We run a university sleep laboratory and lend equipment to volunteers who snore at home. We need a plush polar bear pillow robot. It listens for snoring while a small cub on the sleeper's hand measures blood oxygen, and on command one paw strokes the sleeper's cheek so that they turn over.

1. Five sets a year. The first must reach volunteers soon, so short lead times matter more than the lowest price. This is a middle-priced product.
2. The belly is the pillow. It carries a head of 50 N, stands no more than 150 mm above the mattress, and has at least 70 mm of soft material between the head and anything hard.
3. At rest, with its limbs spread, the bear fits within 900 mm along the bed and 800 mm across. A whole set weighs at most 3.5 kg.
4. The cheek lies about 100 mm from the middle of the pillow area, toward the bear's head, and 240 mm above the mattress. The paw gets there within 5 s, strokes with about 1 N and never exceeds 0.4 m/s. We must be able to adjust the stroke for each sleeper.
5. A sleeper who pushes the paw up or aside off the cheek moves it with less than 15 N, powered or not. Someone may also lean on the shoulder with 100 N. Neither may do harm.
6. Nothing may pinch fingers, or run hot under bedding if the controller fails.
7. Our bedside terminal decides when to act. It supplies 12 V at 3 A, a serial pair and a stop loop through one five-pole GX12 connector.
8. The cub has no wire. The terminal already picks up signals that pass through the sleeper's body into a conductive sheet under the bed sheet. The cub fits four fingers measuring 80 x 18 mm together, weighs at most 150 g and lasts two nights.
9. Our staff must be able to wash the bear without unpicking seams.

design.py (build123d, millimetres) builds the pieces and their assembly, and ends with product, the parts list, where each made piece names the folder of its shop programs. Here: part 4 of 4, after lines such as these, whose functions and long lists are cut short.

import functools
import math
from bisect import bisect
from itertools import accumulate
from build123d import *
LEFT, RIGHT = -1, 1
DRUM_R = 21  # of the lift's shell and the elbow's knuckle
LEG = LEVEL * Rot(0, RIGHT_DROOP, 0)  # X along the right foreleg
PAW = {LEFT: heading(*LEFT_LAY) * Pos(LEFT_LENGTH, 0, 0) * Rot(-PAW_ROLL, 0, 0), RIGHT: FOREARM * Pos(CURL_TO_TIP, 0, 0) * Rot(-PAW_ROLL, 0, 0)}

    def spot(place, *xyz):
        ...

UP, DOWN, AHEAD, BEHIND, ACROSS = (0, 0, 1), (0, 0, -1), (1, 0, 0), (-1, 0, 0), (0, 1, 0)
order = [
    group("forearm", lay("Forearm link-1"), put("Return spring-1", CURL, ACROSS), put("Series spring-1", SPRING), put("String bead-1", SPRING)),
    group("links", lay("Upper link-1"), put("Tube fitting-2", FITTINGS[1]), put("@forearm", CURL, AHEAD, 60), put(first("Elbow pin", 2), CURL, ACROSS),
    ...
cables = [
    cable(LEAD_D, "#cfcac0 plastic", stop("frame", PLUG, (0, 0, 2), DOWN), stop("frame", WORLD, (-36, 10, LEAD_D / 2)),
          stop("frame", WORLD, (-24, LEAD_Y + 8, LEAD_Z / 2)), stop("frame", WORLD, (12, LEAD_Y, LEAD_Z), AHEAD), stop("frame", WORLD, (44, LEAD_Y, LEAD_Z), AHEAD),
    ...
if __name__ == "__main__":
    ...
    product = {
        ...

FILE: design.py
        "tools": [{"on": "Forearm link-1", "at": spot(PAW[RIGHT], 0, 0, 0), "payload_kg": 0}],  # the paw only touches the face
        # Rails: 12 V 3 A from the terminal's adapter, by the lead to J1 and the fuse; the lead also carries the RS-485 pair and the stop loop.
        #   7.4 V 4 A from the step-down converter, behind a MOSFET that the bedside stop switch opens, as does the controller when hot or reset.
        #   5 V 0.1 A from the linear regulator, for controller, transceiver and sensors, and through an RC filter for the microphone.
        #   3.7 V from the cub's own cell: 10 mA on the hand, which is three nights, and asleep off it; charged by a magnetic USB lead at its socket.
        # Lift servo J2 and sweep servo J3: 7.4 V and a pulse, on flat leads; 1.9 A each when their clutches slip, read at the shunt.
        #   Each has a 2 A resettable fuse on the board, and in its red wire a bimetal switch on its case that opens at 55 C.
        # Lift sensor J4, sweep sensor J5, spool sensor J6: 5 V and an analogue angle, on three wires each.
        # Winch motor J7: H bridge behind the same MOSFET, 12 V, limited to 0.2 A, on a red and a black wire; the red one passes a third bimetal switch.
        # Microphone J8: two amplifier stages with a gain of 580, on a shielded lead. The green wire grounds the base plate, which also spreads the board's 0.4 W.
        # Oximeter: a MAX30102 behind the pane. Its two electrodes send the readings through the sleeper's body to a conductive sheet on the bed.
        #   That sheet is wired to the receiver in the bedside terminal, which starts the paw over RS-485; both belong to the terminal
        # The white tube guides the string from the drum to the elbow; tube and leads cross the shoulder over its axes.
        "cables": cables,
        "order": order,
        "show": [  # the paw rises to the cheek of a head on the cushion, strokes it, and lies down again
            {"move": {"lift": 118, "sweep": 40, "curl": 35}, "seconds": 3},
            {"move": {"curl": 58}, "seconds": 0.55},
            {"move": {"curl": 35}, "seconds": 0.55},
            {"move": {"lift": 0, "sweep": 0, "curl": 0}, "seconds": 3},
        ],
        "carries": [{"on": ["Belly panel-1"], "newtons": 50}],  # the sleeper's head
        "beside": ["Cub belly-1"],
        "spec": {"grams": 2620, "volts": 12, "watts": 36,  # the mass is an estimate: bear 2500, cub 120
                 "loads": [{"joint": "lift", "newton_metres": 1.5}, {"joint": "sweep", "newton_metres": 1.2},
                           {"on": "Lift cradle-1", "newtons": 100, "way": DOWN, "at": spot(LEG, 0, 0, DRUM_R)}]},  # the sleeper leans on the shoulder
    }
